Hi, we want to sell a small AC servo motor with its two cables, as a set with our 230 V drive. The buyers build small labelling and pick-and-place machines and order online. It's the 100 W size: 0.32 N m at 3000 r/min, 0.96 N m peak, 5000 r/min at most. The drive gives 1.2 A per phase, 3.6 A at peak. It reads 2500 pulses a turn on three 5 V pairs, and for the first quarter second after switch-on it expects the pole signals there. Cogging should stay under 3% of rated torque.

It bolts to the usual 40 mm servo face: pilot 30 h7 by 2.5, two M4 bolts through 4.5 holes on a 46 circle, on one diagonal. The shaft is 8 h6, with its tip 25 mm from the face and an M3 thread in the end. It must take 78 N sideways 14 mm out, and 54 N pushing in. Motors sit side by side at 46 mm pitch, with 120 mm of depth behind the face, cable bends included. Apart from cables, nothing may stand more than 25 mm above the flange. Keep it under 700 g with leads. The body must be IP65 and run at rated load in a 40 °C room. The leads end in 4.2 mm pitch plugs, 2 x 2 for power and 6 x 2 for signals, which stay dry.

We plan 50,000 a year at about €45 factory cost. Returns worry me: parcels land on the shaft end, and people lift motors by the leads. A torn lead must be replaceable without scrapping the motor. We're a small-motor works. Our winding machines can't reach into narrow slots and we won't buy new ones. Final assembly is by hand, so anything where a half-turn matters should fit only one way.

## Design

**Getting the torque into a 40 mm square**

The face fixes the frame, so I start from the diameter that is left. A stator 36 mm across leaves 2 mm of housing at the flat top. With a 20.4 mm bore and a 40 mm stack, 0.32 N m needs a mean shear in the gap of 0.32 / (2π × 0.0102² × 0.04) = 12 kPa. The drive gives only 1.2 A for that, so the magnets must be strong. A single bonded ring magnet would be cheap to fit, but its field is roughly half that of sintered magnets, and the current would have to make up for it. I take sintered N45SH arcs.

There are eight poles and twelve teeth, with one coil to a tooth. The arcs are glued straight onto a 14.6 mm body on the C45 shaft, which saves a separate core. A glass band holds them and leaves 0.35 mm to the iron. At 5000 r/min each 1.9 g magnet pulls with 0.0019 × 0.0085 × 524² = 4.4 N, so eight of them put about 2 MPa into the band.

The cogging limit settles the rotor's details. Eight poles and twelve slots cog every 15 degrees. I split the magnets into two rows, and a moulded spacer sets them 7.5 degrees apart so that their detents cancel. The magnets are also crowned. I estimate 0.007 N m of cogging, still to be measured.

**Winding without reaching into slots**

A closed ring of laminations needs a needle through each slot opening, and our machines can't do that. Wider openings would raise the cogging. Twelve loose teeth can be wound in the open, but then twelve pieces must be held true to each other. I choose a chain. Each sheet is stamped as a ring, and its yoke is lanced behind every slot, which leaves eleven hinges about 0.5 mm thick and one open joint. The bonded stack opens flat, takes 54 turns of 0.315 wire on each tooth, and closes again. The price is a narrower yoke where the chain's ends meet, and some of the remaining cogging comes from there.

One turn is about 97 mm long, so a phase of four coils has 21 m of wire and 0.0172 × 21 / 0.078 = 4.6 ohms cold. At 1.2 A the copper makes 3 × 1.2² × 4.6 = 20 W cold, and about 26 W at 100 °C. Epoxy closes the slots and buries the coil ends, which carries heat outward and keeps air off the windings.

The housing is shrunk onto the stack with 0.03 mm of interference. Aluminium outgrows the steel, so that grip is gone about 0.03 / (36 × 10⁻⁵) = 83 K above room temperature. A 2 mm spring pin in the notch behind the top tooth therefore holds the stator. Peak torque puts 0.96 / 0.0175 = 55 N on it, and it takes about 1400 N to shear.

**A shaft that survives the parcel**

The front bearing is a 6900 centred 6 mm behind the face, and the rear one is a 688 67.5 mm further back. The 78 N load, 20 mm ahead of the front bearing, gives 78 × 87.5 / 67.5 = 101 N there and 23 N at the rear. Bending is worst at the 9.6 mm undercut under the front bearing's rear edge, at about 17 MPa. With thrust and peak torque added, the 8 mm end reaches about 24 MPa where it meets the seal's land. Even tripled for the corner there, that is 72 MPa, and C45 stands about 250 MPa in rotating bending.

Fixing both bearings would leave no room for heat: over a 60 K rise the housing outgrows the shaft by about 0.04 mm. So the front one is fixed and the rear one slides against a wave washer. A knock on the tip goes through a snap ring on the shaft into the inner ring, and from the outer ring into a retaining ring and the bond in the front shield. The rotor can shift by the bearing's own play, about 0.1 mm, and in a hard knock also by the snap ring's 0.1 mm of play in its groove.

**Reading the shaft at this price**

An encoder with its own bearings and coupling is easy to fit, but it buys two more bearings and a housing. At €45 for the whole motor I leave them out. A glass disc with 625 lines sits on a hub on the shaft's rear end, and a reflective sensor reads it four times over for 2500 pulses. The gap is 0.85 mm, so a shift of 0.2 mm can't bring the disc against the sensor. An eight-pole ring and three Hall latches, not yet drawn on the board, give the pole signals at switch-on. The hub is stainless 420 because it grows with heat nearly as little as the glass glued round it.

**Leads that get pulled**

Leads out of the back would be simplest to seal. But the body is already 106 mm long, and a gland standing out 12.5 mm leaves 1.5 mm for a cable bend. The sides are closed by the 46 mm pitch. So both leads leave from outlets on top, pointing forward, the signal one 50 degrees up.

Each gland squeezes a rubber bush onto its jacket. Inside, each lead ends in a keyed plug, so it can be changed. The power lead comes off with its outlet and its earth screw. For the signal lead the encoder cover is drawn back as well. The outlets are moulded in flame-retardant glass-filled nylon. Their screws clamp steel sleeves, because nylon would creep and let the gaskets go slack.

**Castings, and going together**

An extruded housing would need its top bosses and locating rim added, and its corner reliefs stop after 32 mm. At 50,000 a year a die pays, so housing, both shields and cover are die-cast A380, machined only at seats, sealing faces and holes. Draft runs both ways from inside the bore. Gaskets 1.6 mm high lie in 1.2 mm rebates and the rims seat on metal, so the screws can't over-squeeze them.

The potted stator slides into the hot housing from the front, and the rear shield follows. The rotor is built up with the front shield on it and guided in on a mandrel, because the magnets pull sideways. Two M3 screws close the body and the shaft seal is pressed in. Then come the power lead, the hub with its disc, the frame and the board. Direct current locks the rotor, a spanner turns the hub to the index, and its screw is tightened. The signal lead, cover and label come last.

The stator, the rear shield and the cover would each go on upside down as well, if nothing stopped them. For the stator I plan a loading fixture, which isn't in the model yet: it takes the hot housing only with its top rim in a notch, and a post in the rear bore leaves a gap just for the stator's socket. The socket stands 5.8 mm out of the resin, so any other way round it meets the post, and the stator stops 5 mm short. The shield's two screws are 183 degrees apart: turned over, each hole is 20.2 × sin 3° = 1.1 mm off its thread, with 0.2 mm of play. One cover pin sits 1 mm nearer its screw than the other, so a cover turned over misses either the pins or the threads by 1 mm.

**Against the brief**

- Rated and peak torque: to be tested. I estimate 0.345 N m at 1.2 A and 0.99 N m at 3.6 A hot; the peak has only 3% in hand.
- Speed: to be tested. I estimate 55 V induced at 3000 r/min, so 92 V at 5000, well inside a 230 V drive.
- Cogging under 3%: to be tested; the estimate is 2%.
- Plugs: met, 4.2 mm pitch, 2 x 2 and 6 x 2.
- Pulses and pole signals: laid out for, to be tested once latches, selector and line driver are on the board.
- Mounting face and shaft: met, with pilot 30 by 2.5, 4.5 holes on a 46 circle, and an 8 mm shaft with its M3 end 25 out. Behind the flange there is 4.04 mm round each bolt axis, so an M4 socket head fits and a 9 mm washer doesn't. An 8 mm washer has only 0.04 mm to spare, too little beside a cast wall, so the bolts go in without washers.
- Shaft loads: met in strength, at 24 MPa in the shaft and 101 N on the front bearing, whose static rating is about 1270 N. Bearing life is to be tested.
- Pitch of 46 mm: met, 41.1 wide over the label.
- Depth of 120 mm: met by the body, 109 over the cover's screw heads. The power lead has 36 mm between its gland and the mounting face to turn upward, so it must take a bend of about 32 mm radius, 4.3 times its thickness. A cable rated for that has still to be chosen.
- Height of 25 mm above the flange: met, under 22 at the signal gland.
- Mass under 700 g: met, 630 g with leads by my sum.
- IP65: to be tested.
- Rated load at 40 °C: to be tested. I expect 80 to 95 °C at the encoder, whose sensor is rated to 115 °C.
- Knocks and pulled leads: to be tested.
- Replaceable leads: met, as both inner plugs come out through 14 mm windows. They don't pass the glands, so a spare lead needs its outlet already threaded on.
- Fits only one way: open for the potted stator until its loading fixture is designed. Read head, outlets and inner plugs are keyed, and the rear shield and the cover miss by 1 mm when turned over.
- €45: not costed. The encoder without bearings, the magnets glued straight on the shaft and the castings serve it.

design.py (build123d, millimetres) builds the pieces and their assembly, and ends with product, the parts list, where each made piece names the folder of its shop programs. Its other words: bodies: what moves as one, the first standing still; joins: how the copies of a body hold; joints: a tree, each at 0 in the pose drawn; flexible: thin and springy; cables: drawn only; order: each copy with the way it comes from, and how far; show: about six seconds of the product at work; stands: false if it is held, hung or bolted down; mounted: what a wall, door or bench holds; in_place: wound, tied or threaded where it sits; yearly: how many are made in a year; spec: the ratings, loads, sizes and flows of such a product; drives: what moves each axis. Part 1 of 3:

FILE: design.py
"""AC servo motor, 40 mm frame: 100 W, 0.32 N m at 3000 r/min, incremental encoder, two pigtails."""

from functools import cache
from math import copysign, cos, lcm, radians, sin, sqrt, tan

from build123d import *


# Pieces on the motor's axis are built along +Z (rearward) with +Y up. A "station" is a distance behind the mounting face.
HEIGHT, WIDTH, CROWN_R, CORNER_R = 40, 41, 140, 2.3
AXIS_H = HEIGHT / 2
FLANGE_T, HOUSING_L, BODY_L = 6, 72, 106
HOUSING_END = FLANGE_T + HOUSING_L
STOCK, CAST_R = 0.5, 0.6  # on the machined faces of die castings; their inside corners
PLAY = 0.03  # of spigots, on the diameter
LEAD_IN = 0.3
REBATE_W, REBATE_H, GASKET_W, GASKET_H = 1.1, 1.2, 1.05, 1.6  # each gasket is squeezed by a quarter in a rebate, and the rim outside it seats all round
CLEARANCE_HOLE = {2: 2.3, 2.5: 2.9, 3: 3.4}
PITCH = {2: 0.4, 2.5: 0.45, 3: 0.5}

# Mounting face of the 40 mm servo frame: pilot 30 h7, two M4 bolts on a 46 circle
PILOT_D, PILOT_H, BOLT_CIRCLE, BOLT_HOLE_D = 30, 2.5, 46, 4.5
BODY_SCREW_CIRCLE, BODY_SCREW_L, COUNTERBORE_D, COUNTERBORE_H = 43.6, 10, 6, 3.2
BOLT_ANGLES, BODY_SCREW_ANGLES = (45, 225), (135, 315)
SEAL_BORE, SEAL_D, SEAL_W = 9, 17, 4

# Bearings (bore, outside, width) and their seats
FRONT_BEARING, FRONT_BEARING_AT, FRONT_SEAT_PLAY = (10, 22, 6), 3, 0.02  # its outer ring is bonded in, so that thrust finds no end play
REAR_BEARING, REAR_BEARING_AT, REAR_SEAT_PLAY = (8, 16, 5), 71, 0.015
FRONT_BEARING_END = FRONT_BEARING_AT + FRONT_BEARING[2]
RING_T, RING_GROOVE_D, RING_GROOVE_W = 1, 23, 1.1  # DIN 472 22 x 1
SHAFT_RING_D, SHAFT_GROOVE_D, SHAFT_GROOVE_LAND = 12.1, 9.5, 0.8  # snap ring SW 10, as thick, ahead of the inner ring
WAVE_GAP, WAVE_T = 1, 0.2  # free height 1.6: 20 N of preload
WEB_BORE, FRONT_BOSS_END, FRONT_SPIGOT_END, RIBS, RIB_W, RIB_END = 15, 11.4, 9.6, 6, 1.5, 8
ORING_BORE, ORING_CORD, ORING_GROOVE_D, ORING_GROOVE_W, ORING_AT = 34, 1, 34.4, 1.5, 7.9

# Stator: a chain of 12 teeth on thin hinges. It is stamped as a ring, opened out flat, wound in layers with 54 turns of 0.315 wire a tooth, closed and potted
SLOTS, STATOR_D, STATOR_BORE, SHRINK_FIT = 12, 36, 20.4, 0.03
SHEET_T, SHEETS, STACK_AT = 0.5, 80, 16.5
STACK_L = SHEET_T * SHEETS
STACK_END = STACK_AT + STACK_L
TOOTH_W, SHOE_BACK, YOKE_FACE, SLOT_OPENING, SLOT_R = 2.6, 11, 15.7, 1.2, 0.3
HALF_SLOT = 180 / SLOTS
TOOTH_ANGLES = [90 + 360 / SLOTS * k for k in range(SLOTS)]
LANCE_W = 0.02  # a lance takes no metal away and its faces bear on each other; it is drawn as a slit
HINGE_R, HINGE_HOLE_D, CHAIN_ENDS = 17.2, 0.6, TOOTH_ANGLES[6] + HALF_SLOT  # the yoke is lanced from each slot to a hole behind it; where the chain's ends meet, that hole is open to the outside
NOTCH_FLOOR, NOTCH_FLOOR_W, NOTCH_MOUTH_W = 17, 2.6, 2.2  # a dovetail behind each tooth takes its formers, and the winder's gripper
PIN_D, PIN_L, PIN_AT, PIN_BOSS_D = 2, 6, 54, 4.6  # a pin in the top dovetail clocks the stator and holds it when the housing is hot
LINER_T, LINER_GAP, LINER_LAP = 0.13, 0.01, 3  # each coil side is wrapped all round, and the flaps overlap toward the next phase
COIL_FROM, COIL_TO, COIL_CORE_W, WIRE_D = SHOE_BACK + LINER_T, YOKE_FACE - LINER_T, TOOTH_W + 2 * LINER_T, 0.315
FORMER_D, FORMER_T, FORMER_GAP, FORMER_WALL_W, FORMER_H, FORMER_POST_H = 35, 1.5, 0.4, 5.6, 4, 5
FORMER_LIP_W, FORMER_LIP_T, FORMER_LIP_H, TONGUE_T, TONGUE_L = 4.4, 0.8, 3.2, 0.85, 1.2
LINER_L = STACK_L + 2 * FORMER_T  # the liners stand out of the iron at both ends
TERMINALS, TERMINAL_D, TERMINAL_L, TERMINAL_IN, TERMINAL_NECK_D, TERMINAL_HOLE_D = [(16.4, -1.8), (16.4, 1.8)], 0.7, 5.5, 2.4, 0.5, 1
LINK_BOARD_D, LINK_BOARD_BORE, LINK_BOARD_T = 35, 18, 1.6
LINK_BOARD_AT = STACK_END + FORMER_POST_H
RESIN_D, RESIN_BORE, RESIN_REAR_BORE, RESIN_AHEAD, RESIN_UNDER_BOARD, RESIN_OVER_BOARD = 35.9, 20.5, 17.2, 4.6, 0.9, 1.2
RESIN_END = LINK_BOARD_AT + LINK_BOARD_T + RESIN_OVER_BOARD

# The socket on the connection board faces up, and the power lead's plug goes into it through the housing's top
PHASE_PITCH, PHASE_PAD_Y, PHASE_HOLE_D = 3.96, 10.3, 1.1
PHASE_PADS = [(k * PHASE_PITCH, PHASE_PAD_Y) for k in (1, 0, -1)]
STATOR_SOCKET_W, STATOR_SOCKET_H, STATOR_SOCKET_BACK, STATOR_SOCKET_FLOOR, STATOR_SOCKET_MOUTH, STATOR_SOCKET_OVERHANG = 13.8, 7, 9.2, 11, 15.8, 1.8
STATOR_PLUG_W, STATOR_PLUG_T, STATOR_PLUG_L, STATOR_PLUG_Z, BARB_W, BARB_H, BARB_AT, BARB_L = 12, 4.7, 12.5, 3.8, 3, 0.4, 0.4, 1.4
STATOR_PLUG_AT = LINK_BOARD_AT + LINK_BOARD_T + STATOR_PLUG_Z

# Rotor: 8 poles of crowned magnets on the shaft's own body. The two rows stand half a cogging period apart, so that their detents cancel
POLES, CORE_D, CORE_L, MAGNET_D, MAGNET_ARC, MAGNET_CROWN_R, GLUE_LINE, BAND_T = 8, 14.6, 41, 19.4, 37, 6.5, 0.03, 0.15
CORE_AT = STACK_AT + (STACK_L - CORE_L) / 2
CORE_END = CORE_AT + CORE_L
ROW_SKEW = 360 / lcm(SLOTS, POLES) / 2
SPACER_D, SPACER_T, FINGER_W, FINGER_L, MAGNET_END_PLAY = 18.8, 1, 0.95, 3, 0.2
MAGNET_L = (CORE_L - SPACER_T) / 2 - MAGNET_END_PLAY
MAGNET_ROWS = [(CORE_AT + MAGNET_END_PLAY, -ROW_SKEW / 2), (CORE_END - MAGNET_END_PLAY - MAGNET_L, ROW_SKEW / 2)]
BALANCE_D, BALANCE_T, BALANCE_BORE_D, BALANCE_FIT = 19.8, 2, 12.5, 0.04  # the plates stand proud of the band, and guard it on its way into the stator

# Shaft: 8 h6 by 25, end hole DIN 332-D M3. A hub with a chamfer of 0.5 goes on by 22, and stops clear of the pilot
SHAFT_D, SHAFT_TIP, SHAFT_USABLE, CENTRE_D, END_THREAD_L = 8, 25, 21.5, 5.3, 8
COLLAR_D, WAIST_D, HUB_SEAT_D, HUB_AT, SHAFT_END = 12, 9.7, 6, 79.5, 83.2
BEARING_FIT, UNDERCUT_W, UNDERCUT_H = 0.003, 1.1, 0.2  # k5, for bearings of clearance C3

# Housing
RELIEF_X, RELIEF_Y, RELIEF_R, RELIEF_L, RELIEF_DRAFT = 11.5, 12, 5.3, 32, 3.5
REAR_BORE = 35
RIM_W, RIM_H, RIM_R, RIM_PLAY, RIM_SETBACK = 1.5, 2, 3, 0.15, 0.5  # its corners locate each outlet; between them it stands back, and leaves the gasket room to bulge
PLUG_WINDOW_W, PLUG_WINDOW_L, PLUG_WINDOW_H, PLUG_WINDOW_R = 14, 6.2, 5, 1.8
EARTH_X, EARTH_AT, EARTH_BOSS_D, EARTH_BOSS_H, EARTH_FACE_D, LUG_T, LOCK_WASHER_T, EARTH_SCREW_L = 5.6, 55.5, 7, 3, 8, 0.7, 0.4, 6
LABEL_AT, LABEL_L, LABEL_H, LABEL_RISE, LABEL_T = 15, 40, 28.5, 2.6, 0.12

# Rear shield, from the housing's rear face
SHIELD_T, SHIELD_D, REAR_SPIGOT_L, REAR_BOSS_L, SHIELD_BORE = 3, 33.4, 4.5, 7.5, 12
EAR_CIRCLE, EAR_W, EAR_ANGLES, EAR_SCREW_L = 40.4, 5.2, (44, 227), 8  # uneven, so that the shield goes on one way only

# Encoder: 625 lines read four times over, 2500 pulses a turn, and a ring of 8 poles for three Hall latches
DISC_D, DISC_BORE, DISC_T, DISC_AT, TRACK_R, POLE_RING_D, POLE_RING_T = 22, 10, 1, 84.5, 7.95, 21, 1.4
HUB_FLANGE_D, HUB_FLANGE_T, HUB_L, HUB_BORE_L, HUB_SCREW_L = 15, 1.5, 12.5, 4, 16
HUB_NOSE_D, HUB_FLATS, HUB_FLATS_L = 8, 6, 2.5  # the nose stands through the board, where a spanner turns it to the poles
ENCODER_PILOT_D, ENCODER_PILOT_H, ENCODER_PILOT_PLAY, ENCODER_FRAME_WALL, ENCODER_FRAME_H, ENCODER_BOSS_D = 24, 1, 0.1, 1.5, 6.4, 4.8
ENCODER_SCREW_CIRCLE, ENCODER_SCREW_ANGLES, ENCODER_SCREW_L = 28.4, (30, 150, 285), 12  # uneven, so that the read head goes on one way only
PEG_R, PEG_D, PEG_L, PEG_HOLES = 13.3, 1.5, 2, {0: 1.55, 225: 1.7}  # angle: hole; the peg beside the sensor locates the board, and the other clocks it
ENCODER_BOARD_D, ENCODER_BOARD_BORE, ENCODER_BOARD_T = 32.8, 9, 1.6
ENCODER_BOARD_AT = HOUSING_END + SHIELD_T + ENCODER_FRAME_H
SENSOR_SIZE, SOCKET_Y, SOCKET_WAYS, SOCKET_PITCH, SOCKET_T, SOCKET_H, SOCKET_FLOOR, SOCKET_MATED_H = (4, 4, 1.05), 8, 9, 1.25, 4.25, 4.05, 1.6, 7.3

# Encoder cover
COVER_L, COVER_WALL, COVER_EDGE_R = BODY_L - HOUSING_END, 2.4, 0.75
COVER_SCREWS, COVER_SCREW_L, COVER_BOSS_D, COVER_CORED = [(-17, 11.5), (17, -11.5)], 35, 6.6, 2.5
COVER_PINS, COVER_PIN_IN, COVER_PIN_HOLE_D = [(-16.5, 16.5), (16.5, -15.5)], 3.5, 2.15  # two pins locate it; one is nearer its screw, so that the cover goes on one way only
WINDOW_W, WINDOW_L, WINDOW_AT = 14, 6, 97.5

# Outlets, built upright on their seats with the front face at y = 0
OUTLET_WALL, OUTLET_DRAFT, OUTLET_EDGE_R = 2, 1, 0.5
SCREW_BOSS_R, SLEEVE_BORE, SLEEVE_D, SLEEVE_HEAD_D, SLEEVE_HEAD_T = 3.8, 2.7, 3.6, 5, 0.5  # each screw clamps a headed steel sleeve onto the metal
POWER_AT, POWER_L, POWER_W, POWER_FRONT_W, POWER_CHAMFER_L = 49, 25, 35.2, 22, 7.3
POWER_H, POWER_FLAT_L, POWER_REAR_H, POWER_SIDE_H, POWER_SHOULDER_SLOPE, POWER_HOOD_W, POWER_HOOD_STEP = 19.1, 2, 14.6, 15, 20, 21.6, 0.5
POWER_SCREW_X, POWER_SCREW_Y, POWER_SCREW_SEAT, POWER_SCREW_L, POWER_RECESS_D = 14.2, 8.5, 14.5, 20, 5.3
POWER_BOSS_Z, POWER_BOSS_D, POWER_BOSS_L, SLIDE_W, SLIDE_SEAM = 9.2, 16, 10.5, 19.2, 0.1
SIGNAL_AT, SIGNAL_L, SIGNAL_W, SIGNAL_HOOD_W, SIGNAL_LIP_H, SIGNAL_EAR_H, SIGNAL_SLOPE = 85, 20, 33, 20.4, 4.5, 8.1, 40
SIGNAL_BACK_CENTRE, SIGNAL_BACK_R = (5.5, 3.4), 14.8
SIGNAL_SCREW_X, SIGNAL_SCREW_Y, SIGNAL_SCREW_SEAT, SIGNAL_SCREW_L, SIGNAL_RECESS_D = 13.1, 13, 6, 10, 5.2
SIGNAL_BOSS_ALONG, SIGNAL_BOSS_D, SIGNAL_BOSS_L = 9.4, 15, 6.5

# Glands: cable, thread M x 1, thread length, bush length as squeezed, across flats, circle of the eight holes, turn; threads and bushes
POWER_GLAND = dict(cable=7.5, thread=12, screwed=6, bush=4, flats=14, holes=11.3, turn=22.5)
SIGNAL_GLAND = dict(cable=6, thread=10, screwed=4.7, bush=2.2, flats=13, holes=10.8, turn=31.5)
GLAND_HEAD_T, GLAND_NOSE, GLAND_HOLE_D, GLAND_PITCH, BUSH_SQUEEZE, BUSH_GRIP = 2, 0.6, 1.2, 1, 0.2, 0.1
GLAND_RELIEF_W, GLAND_RELIEF_H = 1.1, 0.65  # the threads are cut, not moulded

# Plugs of the Mini-Fit pattern, 4.2 pitch, built with the mouth toward +X
PLUG_PITCH, PLUG_L, PLUG_RIM, PLUG_MOUTH, PLUG_MOUTH_L, PLUG_WEB, CONTACT_FROM = 4.2, 27, 1.2, 3.8, 10, 2, 6
PLUG_H, PLUG_TAB_H, PLUG_STEP_L, PLUG_STEP_H = 2 * PLUG_PITCH + PLUG_RIM, 11.8, 12, 0.6
SHELL_L, SHELL_W, SHELL_H, SHELL_GRIP, SHELL_WALL = 33, 29.4, 13.6, 9, 2
SHELL_RIBS, SHELL_RIB_FROM, SHELL_RIB_PITCH, SHELL_RIB_L, SHELL_RIB_W, SHELL_RIB_H = 4, 4, 4.2, 23.5, 1.5, 0.55
INNER_MOULD_W, INNER_MOULD_H, SHELL_JACKET_END, SIGNAL_CORE_D = 25.4, 9, 9, 0.7
TAIL_L, TAIL_ROOT_D, TAIL_TIP_D, TAIL_SLOTS, TAIL_SLOT_PITCH, TAIL_SLOT_W = 15, 11, 9, 3, 3.6, 1.5
POWER_PLUG_AT, POWER_PLUG_HEADING = (-58.5, -38.5, PLUG_TAB_H / 2), -19
SHELL_AT, SHELL_HEADING = (-115.5, -87, SHELL_H / 2 + SHELL_RIB_H), -20


def polar(r, angle):
    return (r * cos(radians(angle)), r * sin(radians(angle)))


def rise(run, angle):
    return run * tan(radians(angle))


def swung(point, angle):
    """A point of the tooth or slot along +X, on the one at that angle."""
    (u, v), (c, s) = point, polar(1, angle)
    return (u * c - v * s, u * s + v * c)


BOLT_HOLES = [polar(BOLT_CIRCLE / 2, a) for a in BOLT_ANGLES]
BODY_SCREWS = [polar(BODY_SCREW_CIRCLE / 2, a) for a in BODY_SCREW_ANGLES]
EAR_SCREWS = [polar(EAR_CIRCLE / 2, a) for a in EAR_ANGLES]
ENCODER_SCREWS = [polar(ENCODER_SCREW_CIRCLE / 2, a) for a in ENCODER_SCREW_ANGLES]
POWER_SCREWS = [(side * POWER_SCREW_X, POWER_SCREW_Y) for side in (-1, 1)]
SIGNAL_SCREWS = [(side * SIGNAL_SCREW_X, SIGNAL_SCREW_Y) for side in (-1, 1)]
BODY_SCREW_IN = BODY_SCREW_L + COUNTERBORE_H - FLANGE_T
COVER_SCREW_IN = COVER_SCREW_L - (BODY_L - HOUSING_END)
EAR_SCREW_IN = EAR_SCREW_L - SHIELD_T
POWER_SCREW_IN = POWER_SCREW_L - POWER_SCREW_SEAT
SIGNAL_SCREW_IN = SIGNAL_SCREW_L - SIGNAL_SCREW_SEAT
SIGNAL_SLOPE_FACE = Plane(origin=(0, 0, SIGNAL_LIP_H), x_dir=(1, 0, 0), z_dir=(0, -sin(radians(SIGNAL_SLOPE)), cos(radians(SIGNAL_SLOPE))))
POWER_MOUTH = Plane(origin=(0, -POWER_BOSS_L, POWER_BOSS_Z), x_dir=(1, 0, 0), z_dir=(0, -1, 0))
SIGNAL_MOUTH = Plane(origin=SIGNAL_SLOPE_FACE.from_local_coords((0, SIGNAL_BOSS_ALONG, SIGNAL_BOSS_L)), x_dir=(1, 0, 0), z_dir=SIGNAL_SLOPE_FACE.z_dir)
ON_BASE = (Align.CENTER, Align.CENTER, Align.MIN)
FACING_FRONT = Rot(180, 0, 0)


# ---------------------------------------------------------------- sketches and cutters that several pieces share


def outline(points, plane=Plane.XY):
    """A closed outline of corners (u, v), or (u, v, radius) where they are rounded."""
    with BuildSketch(plane) as sketch:
        with BuildLine():
            Polyline(*(p[:2] for p in points), close=True)
        make_face()
        for u, v, radius in (p for p in points if len(p) == 3):
            fillet(sketch.vertices().sort_by_distance((u, v, 0))[0], radius)
    return sketch.sketch


def turned(points):
    """The body of revolution about Z of an outline of (radius, z)."""
    with BuildPart() as body:
        revolve(outline(points, Plane.XZ), Axis.Z)
    return body.part


def tube_outline(bore, outside, length):
    return [(bore / 2, 0), (outside / 2, 0), (outside / 2, length), (bore / 2, length)]


def tap_depths(d, engaged):
    """Depth of the thread and of the drill's full diameter for a screw that goes in so far."""
    return engaged + 1.6 * PITCH[d], engaged + 3.2 * PITCH[d]


def tapped_hole(d, engaged):
    """A blind tapped hole from z = 0 downward, with the drill's point."""
    thread, drilled = tap_depths(d, engaged)
    core = (d - PITCH[d]) / 2
    return turned([(0, 0), (d / 2, 0), (d / 2, -thread), (core, -thread), (core, -drilled), (0, -drilled - rise(core, 31))])


def frame_outline(inset=0.0, z=0.0, top_inset=None, corner=CORNER_R):
    """The frame's section: flat above and below, crowned at both sides."""
    top, bottom, r = HEIGHT / 2 - (inset if top_inset is None else top_inset), inset - HEIGHT / 2, CROWN_R - inset
    x_top, x_mid, x_bottom = (WIDTH / 2 - CROWN_R + sqrt(r * r - y * y) for y in (top, 0, bottom))
    with BuildSketch(Plane.XY.offset(z)) as sketch:
        with BuildLine():
            ThreePointArc((x_bottom, bottom), (x_mid, 0), (x_top, top))
            Line((x_top, top), (-x_top, top))
            ThreePointArc((-x_top, top), (-x_mid, 0), (-x_bottom, bottom))
            Line((-x_bottom, bottom), (x_bottom, bottom))
        make_face()
        fillet(sketch.vertices(), corner)
    return sketch.sketch


def top_face(z, x=0.0, above=0.0):
    """A plane on the frame's flat top."""
    return Plane(origin=(x, HEIGHT / 2 + above, z), x_dir=(1, 0, 0), z_dir=(0, 1, 0))


def outlet_rim(length, screw_x):
    """The raised rim that stands inside an outlet of that length, between its screw bosses, and locates it by its four corners."""
    width, length = 2 * (screw_x - SCREW_BOSS_R - RIM_PLAY), length - 2 * (OUTLET_WALL + RIM_PLAY)
    inset = RIM_SETBACK + RIM_W
    with BuildPart() as rim:
        with BuildSketch():
            RectangleRounded(width - 2 * RIM_SETBACK, length - 2 * RIM_SETBACK, RIM_R)
            with GridLocations(width - 2 * RIM_R, length - 2 * RIM_R, 2, 2):
                Circle(RIM_R)
        extrude(amount=RIM_H, taper=4)
        with BuildSketch():
            RectangleRounded(width - 2 * inset, length - 2 * inset, RIM_R - inset)
        extrude(amount=RIM_H, taper=-7, mode=Mode.SUBTRACT)
    return rim.part


def grown(plan, amount):
    with BuildSketch() as sketch:
        add(plan)
        offset(amount=amount)
    return sketch.sketch


def rebate(mouth, stock=0.0):
    """The gasket's room round the mouth of a hollow; the screws stay outside it."""
    with BuildPart() as room:
        extrude(grown(mouth, REBATE_W).moved(Pos(0, 0, -stock)), amount=REBATE_H + stock, dir=(0, 0, 1))
    return room.part


def gasket_ring(mouth):
    with BuildSketch() as ring:
        add(grown(mouth, GASKET_W))
        add(mouth, mode=Mode.SUBTRACT)
    return ring.sketch


# ---------------------------------------------------------------- front shield

FRONT_FACE_CUT = [(SEAL_D / 2, -PILOT_H), (PILOT_D / 2 - LEAD_IN, -PILOT_H), (PILOT_D / 2, LEAD_IN - PILOT_H), (PILOT_D / 2, 0), (28, 0)]
SEAL_SEAT = [(SEAL_D / 2 + 0.2, -PILOT_H), (SEAL_D / 2, LEAD_IN - PILOT_H), (SEAL_D / 2, SEAL_W - PILOT_H), (WEB_BORE / 2, SEAL_W - PILOT_H)]
FRONT_SPIGOT_R = (STATOR_D - PLAY) / 2
FRONT_SPIGOT = [(FRONT_SPIGOT_R - LEAD_IN, FRONT_SPIGOT_END), (FRONT_SPIGOT_R, FRONT_SPIGOT_END - LEAD_IN), (FRONT_SPIGOT_R, FLANGE_T), (28, FLANGE_T)]
FRONT_SEAT_R = (FRONT_BEARING[1] + FRONT_SEAT_PLAY) / 2
FRONT_SEAT = [(FRONT_SEAT_R + LEAD_IN, FRONT_BOSS_END), (FRONT_SEAT_R, FRONT_BOSS_END - LEAD_IN), (FRONT_SEAT_R, FRONT_BEARING_AT), (WEB_BORE / 2, FRONT_BEARING_AT), (WEB_BORE / 2, 0.5)]
FRONT_POCKET = [(12.9, FRONT_BOSS_END + STOCK), (13.5, 2.5, CAST_R), (15.2, 2.5, CAST_R), (15.7, FRONT_SPIGOT_END + STOCK)]


@cache
def front_shield_casting():
    front, back, nose = -STOCK, FLANGE_T + STOCK, -PILOT_H - STOCK
    with BuildPart() as casting:
        loft([frame_outline(0.25, front), frame_outline(0, back)], ruled=True)
        add(turned([(0, nose), (PILOT_D / 2 + 0.4, nose), (PILOT_D / 2 + 0.6, front), (0, front)]))
        add(turned([(0, back), (STATOR_D / 2 + 0.6, back), (STATOR_D / 2 + 0.4, FRONT_POCKET[3][1]), (14, FRONT_POCKET[3][1]), (14, FRONT_POCKET[0][1]), (0, FRONT_POCKET[0][1])]))
        add(turned([*FRONT_POCKET, (15.7, 12), (12.9, 12)]), mode=Mode.SUBTRACT)
        for k in range(RIBS):
            root = RIB_W / 2 + 0.4
            rib = outline([(-root, 2), (root, 2), (RIB_W / 2 - 0.05, RIB_END), (0.05 - RIB_W / 2, RIB_END)], Plane.YZ.offset(12.5))
            extrude(rib.rotate(Axis.Z, 360 / RIBS * k), amount=3.5, dir=(*polar(1, 360 / RIBS * k), 0))
        web_front, web_back = SEAL_W - PILOT_H - STOCK, FRONT_BEARING_AT + STOCK
        add(turned([(0, nose), (SEAL_D / 2 - 0.35, nose), (SEAL_D / 2 - 0.7, web_front, CAST_R), (WEB_BORE / 2 - 0.45, web_front), (WEB_BORE / 2 - 0.7, web_back),
                    (FRONT_BEARING[1] / 2 - 0.8, web_back, CAST_R), (FRONT_BEARING[1] / 2 - 0.3, FRONT_BOSS_END + STOCK), (0, FRONT_BOSS_END + STOCK)]), mode=Mode.SUBTRACT)
        with Locations(*BOLT_HOLES):
            add(turned([(0, front), (2, front), (1.55, back), (0, back)]), mode=Mode.SUBTRACT)
        with Locations(*BODY_SCREWS):
            add(turned([(0, front), (2.7, front), (2.4, COUNTERBORE_H - STOCK), (1.6, COUNTERBORE_H - STOCK), (1.26, back), (0, back)]), mode=Mode.SUBTRACT)
    return casting.part


def make_front_shield():
    with BuildPart() as shield:
        add(front_shield_casting())
        add(turned([(0, -5), (0, -PILOT_H), *FRONT_FACE_CUT, (28, -5)]), mode=Mode.SUBTRACT)
        add(turned([(0, -PILOT_H), *SEAL_SEAT, (0, SEAL_W - PILOT_H)]), mode=Mode.SUBTRACT)
        add(turned([(0, 13), (0, FRONT_BOSS_END), (14, FRONT_BOSS_END), (14, FRONT_SPIGOT_END), *FRONT_SPIGOT, (28, 13)]), mode=Mode.SUBTRACT)
        add(turned([(0, FRONT_BOSS_END), *FRONT_SEAT, (0, 0.5)]), mode=Mode.SUBTRACT)
        with Locations((0, 0, FRONT_BEARING_END)):
            Cylinder(RING_GROOVE_D / 2, RING_GROOVE_W, align=ON_BASE, mode=Mode.SUBTRACT)
        with Locations((0, 0, ORING_AT - ORING_GROOVE_W / 2)):
            add(turned(tube_outline(ORING_GROOVE_D, STATOR_D + 2, ORING_GROOVE_W)), mode=Mode.SUBTRACT)
        with Locations(*BOLT_HOLES):
            Cylinder(BOLT_HOLE_D / 2, FLANGE_T, align=ON_BASE, mode=Mode.SUBTRACT)
        with Locations(*[Plane(origin=(x, y, 0), z_dir=(0, 0, -1)) for x, y in BODY_SCREWS]):
            CounterBoreHole(CLEARANCE_HOLE[3] / 2, COUNTERBORE_D / 2, COUNTERBORE_H, FLANGE_T)
    return shield.part


# ---------------------------------------------------------------- housing, from its front face

HOUSING_BORE = [(STATOR_D / 2 + 0.3, 0), (STATOR_D / 2, 0.8), (STATOR_D / 2, RESIN_END - FLANGE_T), (REAR_BORE / 2, RESIN_END - FLANGE_T), (REAR_BORE / 2, HOUSING_L + 1)]
HOUSING_CORES = [(STATOR_D / 2 - 0.3, -STOCK), (16.35, 46), (REAR_BORE / 2 - 0.25, HOUSING_L + STOCK)]


def corner_relief():
    """Room for an M4 bolt's head and key behind the flange."""
    reach = 12
    with BuildPart() as relief:
        with BuildSketch(Plane.XY.offset(-2)) as section:
            top = HEIGHT / 2 - RELIEF_Y
            add(outline([(RELIEF_X + rise(top, RELIEF_DRAFT), RELIEF_Y), (RELIEF_X + reach, RELIEF_Y), (RELIEF_X + reach, RELIEF_Y + reach), (RELIEF_X - rise(reach - top, RELIEF_DRAFT), RELIEF_Y + reach)]))
            fillet(section.vertices().sort_by_distance((0, 0, 0))[0], RELIEF_R)
        extrude(amount=RELIEF_L + 6)
        split(bisect_by=Plane(origin=(0, RELIEF_Y, RELIEF_L), z_dir=(0, -sin(radians(RELIEF_DRAFT)), cos(radians(RELIEF_DRAFT)))), keep=Keep.BOTTOM)
        fillet(relief.faces().sort_by(Axis.Z)[-1].edges(), 0.8)
    return relief.part


@cache
def housing_casting():
    with BuildPart() as casting:
        extrude(frame_outline(0, -STOCK), amount=HOUSING_L + 2 * STOCK, dir=(0, 0, 1))
        with PolarLocations(0, 2):
            add(corner_relief(), mode=Mode.SUBTRACT)
        with Locations(top_face(POWER_AT + POWER_L / 2 - FLANGE_T)):
            add(outlet_rim(POWER_L, POWER_SCREW_X))
        # The bosses of the earth screw and the stator's pin, and a third that fills the nook between them and the rim
        for station, x, d, stock in ((EARTH_AT, EARTH_X, EARTH_BOSS_D, STOCK), (PIN_AT, 0, PIN_BOSS_D, 0), (PIN_AT, EARTH_X / 2, PIN_BOSS_D, 0)):
            with BuildSketch(top_face(station - FLANGE_T, x)):
                Circle(d / 2)
            extrude(amount=EARTH_BOSS_H + stock, taper=3)
        add(turned([(0, -STOCK), *HOUSING_CORES, (0, HOUSING_L + STOCK)]), mode=Mode.SUBTRACT)
    return casting.part


def make_housing():
    rear = Plane.XY.offset(HOUSING_L)
    with BuildPart() as housing:
        add(housing_casting())
        Box(60, 60, HOUSING_L, align=ON_BASE, mode=Mode.INTERSECT)
        add(turned([(0, 0), *HOUSING_BORE, (0, HOUSING_L + 1)]), mode=Mode.SUBTRACT)
        with Locations((0, 0, HOUSING_L - LEAD_IN)):
            Cone(REAR_BORE / 2, REAR_BORE / 2 + LEAD_IN, LEAD_IN, align=ON_BASE, mode=Mode.SUBTRACT)
        with Locations(*[Plane(origin=(x, y, 0), z_dir=(0, 0, -1)) for x, y in BODY_SCREWS]):
            add(tapped_hole(3, BODY_SCREW_IN), mode=Mode.SUBTRACT)
        with Locations(rear), Locations(*COVER_SCREWS):
            add(tapped_hole(3, COVER_SCREW_IN), mode=Mode.SUBTRACT)
        with Locations(rear), Locations(*EAR_SCREWS):
            add(tapped_hole(2.5, EAR_SCREW_IN), mode=Mode.SUBTRACT)
        with Locations(rear), Locations(*COVER_PINS):
            Hole(PIN_D / 2, COVER_PIN_IN)
        with Locations(*[top_face(POWER_AT + y - FLANGE_T, x) for x, y in POWER_SCREWS]):
            add(tapped_hole(2.5, POWER_SCREW_IN), mode=Mode.SUBTRACT)
        with Locations(top_face(EARTH_AT - FLANGE_T, EARTH_X, EARTH_BOSS_H)):
            Cylinder(EARTH_FACE_D / 2, STOCK, align=ON_BASE, mode=Mode.SUBTRACT)  # spot-faced, and masked from the paint
            Hole(3 / 2, 9)
        with Locations(top_face(PIN_AT - FLANGE_T, 0, EARTH_BOSS_H)):
            Hole(PIN_D / 2, 7)
        with BuildSketch(top_face(STATOR_PLUG_AT - FLANGE_T, 0, RIM_H)):
            RectangleRounded(PLUG_WINDOW_W, PLUG_WINDOW_L, PLUG_WINDOW_R)
        extrude(amount=-RIM_H - PLUG_WINDOW_H, mode=Mode.SUBTRACT)
    return housing.part


# ---------------------------------------------------------------- rear shield, from the housing's rear face

REAR_FLOOR = REAR_BEARING_AT + REAR_BEARING[2] + WAVE_GAP - HOUSING_END
REAR_SPIGOT_R = (REAR_BORE - PLAY) / 2
REAR_SPIGOT = [(REAR_SPIGOT_R - LEAD_IN, -REAR_SPIGOT_L), (REAR_SPIGOT_R, LEAD_IN - REAR_SPIGOT_L), (REAR_SPIGOT_R, 0), (24.5, 0)]
REAR_SEAT_R = (REAR_BEARING[1] + REAR_SEAT_PLAY) / 2
REAR_SEAT = [(REAR_SEAT_R + LEAD_IN, -REAR_BOSS_L), (REAR_SEAT_R, LEAD_IN - REAR_BOSS_L), (REAR_SEAT_R, REAR_FLOOR), (SHIELD_BORE / 2, REAR_FLOOR), (SHIELD_BORE / 2, 2)]
ENCODER_SEAT = [(ENCODER_PILOT_D / 2 - LEAD_IN, SHIELD_T + ENCODER_PILOT_H), (ENCODER_PILOT_D / 2, SHIELD_T + ENCODER_PILOT_H - LEAD_IN), (ENCODER_PILOT_D / 2, SHIELD_T), (24.5, SHIELD_T)]
SHIELD_INSIDE, SHIELD_RECESS = -1.5, 1.5


@cache
def rear_shield_casting():
    parting, back, pilot = -STOCK, SHIELD_T + STOCK, SHIELD_T + ENCODER_PILOT_H + STOCK
    ring, boss, floor = -REAR_SPIGOT_L - STOCK, -REAR_BOSS_L - STOCK, REAR_FLOOR - STOCK
    with BuildPart() as casting:
        add(turned([(SHIELD_BORE / 2 - 0.35, floor), (REAR_BEARING[1] / 2 - 0.8, floor, CAST_R), (REAR_BEARING[1] / 2 - 0.3, boss), (10.4, boss), (10.9, SHIELD_INSIDE, CAST_R), (15.6, SHIELD_INSIDE, 0.5), (15.95, ring),
                    (REAR_BORE / 2 + 0.35, ring), (REAR_BORE / 2 + 0.6, parting), (SHIELD_D / 2, parting), (SHIELD_D / 2 - 0.2, back), (ENCODER_PILOT_D / 2 + 0.5, back, CAST_R), (ENCODER_PILOT_D / 2 + 0.35, pilot),
                    (10, pilot), (9.6, SHIELD_RECESS, CAST_R), (SHIELD_BORE / 2 - 0.7, SHIELD_RECESS)]))
        for angle in EAR_ANGLES:
            with BuildSketch(Plane.XY.offset(parting).rotated((0, 0, angle))):
                with Locations((EAR_CIRCLE / 2 - 2.5, 0)):
                    SlotCenterToCenter(5, EAR_W)
            extrude(amount=back - parting, taper=2.5)
    return casting.part


def make_rear_shield():
    with BuildPart() as shield:
        add(rear_shield_casting())
        add(turned([(0, -10), (0, -REAR_BOSS_L), (13, -REAR_BOSS_L), (13, -REAR_SPIGOT_L), *REAR_SPIGOT, (24.5, -10)]), mode=Mode.SUBTRACT)
        add(turned([(0, -REAR_BOSS_L), *REAR_SEAT, (0, 2)]), mode=Mode.SUBTRACT)
        add(turned([(0, 6), (0, ENCODER_SEAT[0][1]), *ENCODER_SEAT, (24.5, 6)]), mode=Mode.SUBTRACT)
        with Locations(*EAR_SCREWS):
            Hole(CLEARANCE_HOLE[2.5] / 2)
        with Locations(*ENCODER_SCREWS):
            Hole(2 / 2)
    return shield.part


# ---------------------------------------------------------------- encoder cover, from its rim


def cover_bosses():
    """Two corners are filled, each for a screw and a pin."""
    size = 2 * COVER_BOSS_D
    with BuildSketch() as bosses:
        for x, y in COVER_SCREWS:
            with Locations((x + copysign(COVER_BOSS_D / 2, x), y + copysign(COVER_BOSS_D / 2, y))):
                RectangleRounded(size, size, COVER_BOSS_D / 2)
    return bosses.sketch


def cover_mouth():
    with BuildSketch() as mouth:
        add(frame_outline(COVER_WALL, corner=1.5))
        add(cover_bosses(), mode=Mode.SUBTRACT)
    return mouth.sketch


def cover_room():
    """The hollow with the gasket's rebate, less the bosses."""
    depth = COVER_L - COVER_WALL
    with BuildPart() as room:
        loft([frame_outline(COVER_WALL, corner=1.5), frame_outline(COVER_WALL + 0.9, depth, corner=1.5)], ruled=True)
        fillet(room.faces().sort_by(Axis.Z)[-1].edges(), CAST_R)
        extrude(cover_bosses(), amount=depth + 1, taper=-1.9, mode=Mode.SUBTRACT)
        for x, y in SIGNAL_SCREWS:
            with BuildSketch(Plane.XY.offset(SIGNAL_AT + y - HOUSING_END - 3)):
                with Locations((x * 1.2, HEIGHT / 2 - 2.5)):
                    RectangleRounded(10.5, 10.5, 2)
            extrude(amount=12, taper=-3.2, mode=Mode.SUBTRACT)
        add(rebate(cover_mouth(), STOCK))
    return room.part


@cache
def cover_casting():
    with BuildPart() as casting:
        loft([frame_outline(0, -STOCK), frame_outline(0.45, COVER_L, top_inset=0)], ruled=True)
        fillet(casting.faces().sort_by(Axis.Z)[-1].edges(), COVER_EDGE_R)
        add(cover_room(), mode=Mode.SUBTRACT)
        with Locations(top_face(SIGNAL_AT + SIGNAL_L / 2 - HOUSING_END)):
            add(outlet_rim(SIGNAL_L, SIGNAL_SCREW_X))
        with BuildSketch(top_face(WINDOW_AT - HOUSING_END)):
            SlotOverall(WINDOW_W, WINDOW_L)
        extrude(amount=-3.5, taper=6, mode=Mode.SUBTRACT)
        with Locations(*[(x, y, COVER_L - COVER_CORED) for x, y in COVER_SCREWS]):
            Cone(CLEARANCE_HOLE[3] / 2 - 0.1, CLEARANCE_HOLE[3] / 2 + 0.15, COVER_CORED, align=ON_BASE, mode=Mode.SUBTRACT)
    return casting.part


def make_encoder_cover():
    with BuildPart() as cover:
        add(cover_casting())
        split(bisect_by=Plane.XY)
        with Locations(*COVER_SCREWS):
            Hole(CLEARANCE_HOLE[3] / 2)
        with Locations(*COVER_PINS):
            Cylinder(COVER_PIN_HOLE_D / 2, COVER_PIN_IN, align=ON_BASE, mode=Mode.SUBTRACT)
        with Locations(*[top_face(SIGNAL_AT + y - HOUSING_END, x) for x, y in SIGNAL_SCREWS]):
            add(tapped_hole(2.5, SIGNAL_SCREW_IN), mode=Mode.SUBTRACT)
    return cover.part


def make_cover_gasket():
    with BuildPart() as gasket:
        extrude(gasket_ring(cover_mouth()), amount=GASKET_H, dir=(0, 0, 1))
    return gasket.part


# ---------------------------------------------------------------- shaft and rotor

LAND_END, COLLAR_END, WAIST_AT = FRONT_BEARING_AT - RING_GROOVE_W - SHAFT_GROOVE_LAND, CORE_AT - BALANCE_T - 1, CORE_END + BALANCE_T + 1
# Each step of the shaft: diameter, from, to, and the chamfer that leads onto it from the nearer end
FRONT_STEPS = [(SHAFT_D, -SHAFT_TIP, SHAFT_USABLE - SHAFT_TIP, 0.4), (SEAL_BORE, SHAFT_USABLE - SHAFT_TIP, LAND_END, 0.7), (FRONT_BEARING[0] + BEARING_FIT, LAND_END, FRONT_BEARING_END, 0.3),
               (COLLAR_D, FRONT_BEARING_END, COLLAR_END, 0.2), (BALANCE_BORE_D + BALANCE_FIT, COLLAR_END, CORE_AT, 0.6)]
REAR_STEPS = [(HUB_SEAT_D - 0.02, SHAFT_END, HUB_AT, 0.3), (REAR_BEARING[0] + BEARING_FIT, HUB_AT, REAR_BEARING_AT, 0.3), (WAIST_D, REAR_BEARING_AT, WAIST_AT, 0.2),
              (BALANCE_BORE_D + BALANCE_FIT, WAIST_AT, CORE_END, 0.6), (CORE_D, CORE_END, CORE_AT, 0.3)]
# Grooves: floor diameter and station. Both bearings' shoulders are undercut
FRONT_GROOVES = [(SHAFT_GROOVE_D, FRONT_BEARING_AT - RING_GROOVE_W), (FRONT_BEARING[0] - 2 * UNDERCUT_H, FRONT_BEARING_END - UNDERCUT_W)]
REAR_GROOVES = [(REAR_BEARING[0] - 2 * UNDERCUT_H, REAR_BEARING_AT)]
REAR_CENTRE_D, HUB_SCREW_IN = 3.6, SHAFT_END - (HUB_AT + HUB_L - HUB_SCREW_L)


def stepped(steps):
    """The (radius, z) outline of shaft steps, from the shaft's end inward."""
    way = 1 if steps[0][2] > steps[0][1] else -1
    points = []
    for d, start, end, lead_in in steps:
        if not points or d / 2 - lead_in > points[-1][0]:
            points.append((d / 2 - lead_in, start))
        points += [(d / 2, start + way * lead_in), (d / 2, end)]
    return points


def make_shaft():
    with BuildPart() as shaft:
        add(turned([(0, -SHAFT_TIP), *stepped(FRONT_STEPS), *stepped(REAR_STEPS)[::-1], (0, SHAFT_END)]))
        for d, z in (*FRONT_GROOVES, *REAR_GROOVES):
            with Locations((0, 0, z)):
                add(turned(tube_outline(d, d + 1, UNDERCUT_W)), mode=Mode.SUBTRACT)
        for end, centre, engaged in ((Plane(origin=(0, 0, -SHAFT_TIP), z_dir=(0, 0, -1)), CENTRE_D, END_THREAD_L), (Plane.XY.offset(SHAFT_END), REAR_CENTRE_D, HUB_SCREW_IN)):
            with Locations(end):
                add(tapped_hole(3, engaged), mode=Mode.SUBTRACT)
                add(turned([(0, 0), (centre / 2, 0), (0, -rise(centre / 2, 60))]), mode=Mode.SUBTRACT)
    return shaft.part


def make_magnet_spacer():
    """From its middle. The fingers on each side stand between the magnets of that row, and set the rows' skew."""
    bore = CORE_D + 0.1
    with BuildPart() as spacer:
        with BuildSketch():
            Circle(SPACER_D / 2)
        extrude(amount=SPACER_T / 2, both=True)
        for side, (_, skew) in zip((-1, 1), MAGNET_ROWS):
            with BuildSketch(Plane.XY.offset(side * SPACER_T / 2)):
                with PolarLocations(CORE_D / 2, POLES, 180 / POLES + skew):
                    Rectangle(SPACER_D - CORE_D - 0.2, FINGER_W)
            extrude(amount=side * FINGER_L)
        Hole(bore / 2)
    return spacer.part


BALANCE_RIM = [(BALANCE_D / 2 - LEAD_IN, 0), (BALANCE_D / 2, LEAD_IN), (BALANCE_D / 2, BALANCE_T)]
BALANCE_BORE = [(BALANCE_BORE_D / 2 + LEAD_IN, 0), (BALANCE_BORE_D / 2, LEAD_IN), (BALANCE_BORE_D / 2, BALANCE_T)]


def make_balance_plate():
    with BuildPart() as plate:
        add(turned([*BALANCE_RIM, *BALANCE_BORE[::-1]]))
    return plate.part


def make_magnet():
    with BuildPart() as magnet:
        with BuildSketch():
            with Locations((MAGNET_D / 2 - MAGNET_CROWN_R, 0)):
                Circle(MAGNET_CROWN_R)
            add(outline([(0, 0), polar(MAGNET_D, -MAGNET_ARC / 2), polar(MAGNET_D, MAGNET_ARC / 2)]), mode=Mode.INTERSECT)
            Circle(CORE_D / 2 + GLUE_LINE, mode=Mode.SUBTRACT)
        extrude(amount=MAGNET_L)
    return magnet.part


def make_magnet_band():
    with BuildPart() as band:
        add(turned(tube_outline(MAGNET_D, MAGNET_D + 2 * BAND_T, CORE_L)))
    return band.part


# ---------------------------------------------------------------- stator


def slot_corners():
    """One slot along +X with its opening, as (x, y, corner radius)."""
    shoe, yoke = (swung((u, -TOOTH_W / 2), HALF_SLOT) for u in (SHOE_BACK, YOKE_FACE))
    mouth = shoe[0] + rise(shoe[1] - SLOT_OPENING / 2, HALF_SLOT)
    half = [(STATOR_BORE / 2 - 0.8, SLOT_OPENING / 2, 0.25), (mouth, SLOT_OPENING / 2, 0.25), (*shoe, SLOT_R), (*yoke, SLOT_R)]
    return [*half, (YOKE_FACE / cos(radians(HALF_SLOT)), 0, SLOT_R), *((x, -y, r) for x, y, r in half[::-1])]


def dovetail(to, play=0.0):
    """Corners of the notch behind the tooth along +X, from its floor out to that distance from the axis."""
    slope = (NOTCH_FLOOR_W - NOTCH_MOUTH_W) / (STATOR_D - 2 * NOTCH_FLOOR)
    half = [(u, NOTCH_FLOOR_W / 2 - play - slope * (u - NOTCH_FLOOR), 0.25) for u in (NOTCH_FLOOR + play, to)]
    return [*((u, -v, r) for u, v, r in half), *half[::-1]]


HINGES = [polar(HINGE_R, a + HALF_SLOT) for a in TOOTH_ANGLES if a + HALF_SLOT != CHAIN_ENDS]
CHAIN_GAP = [polar(r, CHAIN_ENDS) for r in (HINGE_R, STATOR_D / 2 + 0.5)]


def make_stator_lamination():
    with BuildPart() as sheet:
        with BuildSketch():
            Circle((STATOR_D + SHRINK_FIT) / 2)
            Circle(STATOR_BORE / 2, mode=Mode.SUBTRACT)
            with PolarLocations(0, SLOTS, HALF_SLOT):
                add(outline(slot_corners()), mode=Mode.SUBTRACT)
            with PolarLocations(0, SLOTS):
                add(outline(dovetail(STATOR_D / 2 + 0.6)), mode=Mode.SUBTRACT)
            with Locations(*HINGES):
                Circle(HINGE_HOLE_D / 2, mode=Mode.SUBTRACT)
            SlotArc(Edge.make_line(*CHAIN_GAP), HINGE_HOLE_D, mode=Mode.SUBTRACT)
            with PolarLocations((YOKE_FACE + HINGE_R) / 2, SLOTS, HALF_SLOT):
                Rectangle(HINGE_R - YOKE_FACE, LANCE_W, mode=Mode.SUBTRACT)
        extrude(amount=SHEET_T)
    return sheet.part


def short_of_slot_middle(u, distance):
    """The point beside the tooth along +X that lies so far from the middle of the slot."""
    return (u, rise(u, HALF_SLOT) - distance / cos(radians(HALF_SLOT)))


def liner_path(inset):
    """Corners of the liner's section, so far inside its outer face: outer flap, shoe, tooth, yoke, inner flap."""
    shoe, yoke, middle = SHOE_BACK + inset, YOKE_FACE - inset, (SHOE_BACK + YOKE_FACE) / 2
    outer, inner = LINER_GAP + inset, 2 * LINER_GAP + LINER_T + inset
    return [short_of_slot_middle(middle + LINER_LAP / 2, outer), short_of_slot_middle(shoe, outer), (shoe, TOOTH_W / 2 + inset), (yoke, TOOTH_W / 2 + inset),
            short_of_slot_middle(yoke, inner), short_of_slot_middle(middle - LINER_LAP / 2, inner)]


def make_slot_liner():
    """Round one side of the coil on the tooth along +X, from the stack's middle."""
    fold = LINER_T + 0.02
    with BuildPart() as liner:
        with BuildSketch():
            with BuildLine():
                for inset in (0, LINER_T):
                    FilletPolyline(*liner_path(inset), radius=[r - inset for r in (fold, SLOT_R, SLOT_R, fold)])
                for end in (0, -1):
                    Line(liner_path(0)[end], liner_path(LINER_T)[end])
            make_face()
        extrude(amount=LINER_L / 2, both=True)
    return liner.part


def coil_former():
    """Covers the end of the tooth along +X, with a wall outside the coil, a lip inside it, and a tongue in the dovetail."""
    side = [short_of_slot_middle(u, FORMER_GAP / 2) for u in (YOKE_FACE, STATOR_D / 2)]
    tongue = outline(dovetail(NOTCH_FLOOR + TONGUE_T, 0.03))
    with BuildPart() as former:
        with BuildSketch() as back:
            add(outline([*((u, -v) for u, v in side), *side[::-1]]))
            Circle(FORMER_D / 2, mode=Mode.INTERSECT)
        extrude(amount=FORMER_T)
        with BuildSketch(Plane.XY.offset(FORMER_T)):
            add(back.sketch)
            Rectangle(STATOR_D, FORMER_WALL_W, mode=Mode.INTERSECT)
        extrude(amount=FORMER_H - FORMER_T, taper=1)
        with BuildSketch():
            with Locations(((SHOE_BACK + YOKE_FACE) / 2, 0)):
                Rectangle(YOKE_FACE - SHOE_BACK + 0.6, TOOTH_W)
            add(tongue)
        extrude(amount=FORMER_T)
        extrude(tongue, amount=TONGUE_L, dir=(0, 0, -1))
        with BuildSketch():
            with Locations((SHOE_BACK - FORMER_LIP_T / 2, 0)):
                Rectangle(FORMER_LIP_T, FORMER_LIP_W)
        extrude(amount=FORMER_LIP_H, taper=0.6)
    return former.part


def make_front_former():
    with BuildPart() as former:
        add(coil_former())
    return former.part


def make_rear_former():
    """Moulded round the coil's two terminals, with a post between them that carries the connection board."""
    with BuildPart() as former:
        add(coil_former())
        with Locations(((YOKE_FACE + FORMER_D / 2) / 2, 0, FORMER_H)):
            Cone(0.75, 0.7, FORMER_POST_H - FORMER_H, align=ON_BASE)
        add(terminal_pair(), mode=Mode.SUBTRACT)
    return former.part


def make_terminal():
    """Its neck anchors it in the former, and its point finds the hole in the connection board."""
    r = TERMINAL_D / 2
    with BuildPart() as pin:
        add(turned([(0, 0), (r, 0), (r, 0.5), (TERMINAL_NECK_D / 2, 0.8), (r, 1.1), (r, TERMINAL_L - 0.45), (r / 4, TERMINAL_L), (0, TERMINAL_L)]))
    return pin.part


def terminal_pair():
    with BuildPart() as pins:
        with Locations(*[(u, v, FORMER_H - TERMINAL_IN) for u, v in TERMINALS]):
            add(make_terminal())
    return pins.part

def wound_tooth():
    """The outside of the coil on the tooth along +X, from the stack's front face; both ends of the wire are wrapped round their terminals."""
    wraps_at, u_pin = STACK_L + FORMER_H + 0.05, TERMINALS[0][0]
    with BuildPart() as body:
        for u in (COIL_FROM, COIL_TO):
            build = short_of_slot_middle(u, 3 * LINER_GAP + 2 * LINER_T)[1] - COIL_CORE_W / 2
            with BuildSketch(Plane(origin=(u, 0, STACK_L / 2), x_dir=(0, 1, 0), z_dir=(1, 0, 0))):
                RectangleRounded(COIL_CORE_W + 2 * build, LINER_L + 2 * build, build)
        loft(ruled=True)
        u, foot = COIL_TO - 2 * WIRE_D, STACK_L + FORMER_T + 1
        end = [(u, foot), (u + WIRE_D, foot), (u + WIRE_D, wraps_at + 0.2), (u_pin, wraps_at + 0.2), (u_pin, wraps_at + 0.2 + WIRE_D), (u, wraps_at + 0.2 + WIRE_D)]
        for _, v in TERMINALS:
            extrude(outline(end, Plane.XZ.offset(-v)), amount=WIRE_D / 2, both=True)
        with Locations(*[(u, v, wraps_at) for u, v in TERMINALS]):
            Cylinder(TERMINAL_D / 2 + WIRE_D, 2.5 * WIRE_D, align=ON_BASE)
    return body.part


def make_coil():  # all its turns as one body
    with BuildPart() as coil:
        add(wound_tooth())
        with Locations((COIL_TO, 0, STACK_L / 2)):
            Box(12, COIL_CORE_W, LINER_L, mode=Mode.SUBTRACT)
        along = [e for e in coil.edges() if e.length > STACK_L and abs(e.center().Y) < COIL_CORE_W / 2 + 0.01]
        chamfer(along, SLOT_R - LINER_T)
        with Locations(*TERMINALS):
            Hole(TERMINAL_D / 2 + 0.02)
    return coil.part


def make_connection_board():
    with BuildPart() as board:
        with BuildSketch():
            Circle(LINK_BOARD_D / 2)
            Circle(LINK_BOARD_BORE / 2, mode=Mode.SUBTRACT)
            with Locations(*[swung(p, a) for a in TOOTH_ANGLES for p in TERMINALS]):
                Circle(TERMINAL_HOLE_D / 2, mode=Mode.SUBTRACT)
            with Locations(*PHASE_PADS):
                Circle(PHASE_HOLE_D / 2, mode=Mode.SUBTRACT)
        extrude(amount=LINK_BOARD_T)
    return board.part


def make_stator_resin():
    """From the stack's front face. It is cast under vacuum round a mandrel, closes the slots, and buries coil ends, terminals and board."""
    front, end, board_at = -RESIN_AHEAD, RESIN_END - STACK_AT, LINK_BOARD_AT - STACK_AT
    r, bore, rear_bore, step = RESIN_D / 2, RESIN_BORE / 2, RESIN_REAR_BORE / 2, board_at - RESIN_UNDER_BOARD
    with BuildPart() as resin:
        add(turned([(bore + LEAD_IN, front), (r, front), (r, 0), (bore, 0), (bore, front + LEAD_IN)]))
        add(turned([(bore, STACK_L), (r, STACK_L), (r, end), (rear_bore, end), (rear_bore, step + LEAD_IN), (rear_bore + LEAD_IN, step), (bore, step)]))
        with BuildSketch():
            with PolarLocations((STATOR_BORE / 2 + HINGE_R) / 2 - 1.5, SLOTS, HALF_SLOT):
                Rectangle(4, SLOT_OPENING)
            Circle(bore, mode=Mode.SUBTRACT)
        extrude(amount=STACK_L)
        with BuildSketch(Plane.XY.offset(-FORMER_T)):
            RegularPolygon(YOKE_FACE, SLOTS, major_radius=False, rotation=HALF_SLOT)
            RegularPolygon(SHOE_BACK, SLOTS, major_radius=False, rotation=HALF_SLOT, mode=Mode.SUBTRACT)
        extrude(amount=LINER_L, mode=Mode.SUBTRACT)
        with PolarLocations(0, SLOTS):
            add(wound_tooth(), mode=Mode.SUBTRACT)
            add(FACING_FRONT * make_front_former(), mode=Mode.SUBTRACT)
            add(Pos(0, 0, STACK_L) * make_rear_former(), mode=Mode.SUBTRACT)
        with Locations(*[(*swung(p, a), STACK_L + FORMER_H - TERMINAL_IN) for a in TOOTH_ANGLES for p in TERMINALS]):
            Cylinder(TERMINAL_D / 2, TERMINAL_L, align=ON_BASE, mode=Mode.SUBTRACT)
        with Locations((0, 0, board_at)):
            add(turned(tube_outline(LINK_BOARD_BORE, LINK_BOARD_D, LINK_BOARD_T)), mode=Mode.SUBTRACT)
        with Locations((0, 0, board_at + LINK_BOARD_T)):
            add(stator_socket_block(), mode=Mode.SUBTRACT)
    return resin.part


def stator_plug_outline(y, play=0.0):
    """Two cut corners key the plug."""
    x, low, high = STATOR_PLUG_W / 2 + play, STATOR_PLUG_Z - STATOR_PLUG_T / 2 - play, STATOR_PLUG_Z + STATOR_PLUG_T / 2 + play
    half = [(x - 1, low), (x, low + 1), (x, high)]
    return outline([*half, *((-u, z) for u, z in half[::-1])], Plane.XZ.offset(-y))


def stator_socket_block():
    """From the board's face, with its three legs. Its mouth overhangs the coils' terminals."""
    with BuildPart() as socket:
        with Locations((0, (STATOR_SOCKET_BACK + STATOR_SOCKET_MOUTH) / 2)):
            Box(STATOR_SOCKET_W, STATOR_SOCKET_MOUTH - STATOR_SOCKET_BACK, STATOR_SOCKET_H, align=ON_BASE)
        with Locations((0, STATOR_SOCKET_MOUTH)):
            Box(STATOR_SOCKET_W, 2 * STATOR_SOCKET_OVERHANG, 0.8, align=ON_BASE, mode=Mode.SUBTRACT)
        with Locations(*[(x, y, -LINK_BOARD_T - 0.3) for x, y in PHASE_PADS]):
            Cylinder(PHASE_HOLE_D / 2 - 0.1, LINK_BOARD_T + 0.3, align=ON_BASE)
    return socket.part


def make_stator_socket():  # its contacts are left out
    with BuildPart() as socket:
        add(stator_socket_block())
        extrude(stator_plug_outline(STATOR_SOCKET_FLOOR, 0.05), amount=STATOR_PLUG_L, dir=(0, 1, 0), mode=Mode.SUBTRACT)
        with Locations((0, STATOR_SOCKET_FLOOR + BARB_AT + BARB_L / 2, STATOR_PLUG_Z)):
            Box(BARB_W + 0.2, BARB_L + 0.1, STATOR_SOCKET_H, align=ON_BASE, mode=Mode.SUBTRACT)
    return socket.part


def make_stator_plug():  # its contacts are left out
    """As it sits in the socket, whose thin wall springs over its barb; a firm pull frees it."""
    top, tip = STATOR_PLUG_Z + STATOR_PLUG_T / 2, STATOR_SOCKET_FLOOR + BARB_AT
    with BuildPart() as plug:
        extrude(stator_plug_outline(STATOR_SOCKET_FLOOR), amount=STATOR_PLUG_L, dir=(0, 1, 0))
        chamfer(plug.faces().sort_by(Axis.Y)[0].edges(), LEAD_IN)
        extrude(outline([(tip, top), (tip + BARB_L, top), (tip + BARB_L - 0.3, top + BARB_H), (tip + BARB_L - 0.5, top + BARB_H)], Plane.YZ), amount=BARB_W / 2, both=True)
        with Locations(*[(x, STATOR_SOCKET_FLOOR + 1, STATOR_PLUG_Z) for x, _ in PHASE_PADS]):
            Box(2.4, STATOR_PLUG_L, 2.8, align=(Align.CENTER, Align.MIN, Align.CENTER), mode=Mode.SUBTRACT)
    return plug.part


# ---------------------------------------------------------------- encoder

HUB_R, HUB_FLANGE_R, HUB_SEAT = (DISC_BORE - 0.04) / 2, (HUB_FLANGE_D - 0.06) / 2, DISC_AT - HUB_AT
HUB_FRONT = [(HUB_R - 0.2, 0), (HUB_R, 0.2), (HUB_R, HUB_SEAT - HUB_FLANGE_T), (HUB_FLANGE_R - LEAD_IN, HUB_SEAT - HUB_FLANGE_T), (HUB_FLANGE_R, HUB_SEAT - HUB_FLANGE_T + LEAD_IN)]
HUB_BACK = [(HUB_NOSE_D / 2 - LEAD_IN, HUB_L), (HUB_NOSE_D / 2, HUB_L - LEAD_IN), (HUB_NOSE_D / 2, HUB_SEAT + DISC_T + LEAD_IN), (HUB_R - LEAD_IN, HUB_SEAT + DISC_T + LEAD_IN), (HUB_R, HUB_SEAT + DISC_T),
            (HUB_R, HUB_SEAT), (HUB_FLANGE_R, HUB_SEAT)]
HUB_BORE = [(HUB_SEAT_D / 2 + LEAD_IN, 0), (HUB_SEAT_D / 2, LEAD_IN), (HUB_SEAT_D / 2, HUB_BORE_L), (CLEARANCE_HOLE[3] / 2, HUB_BORE_L)]
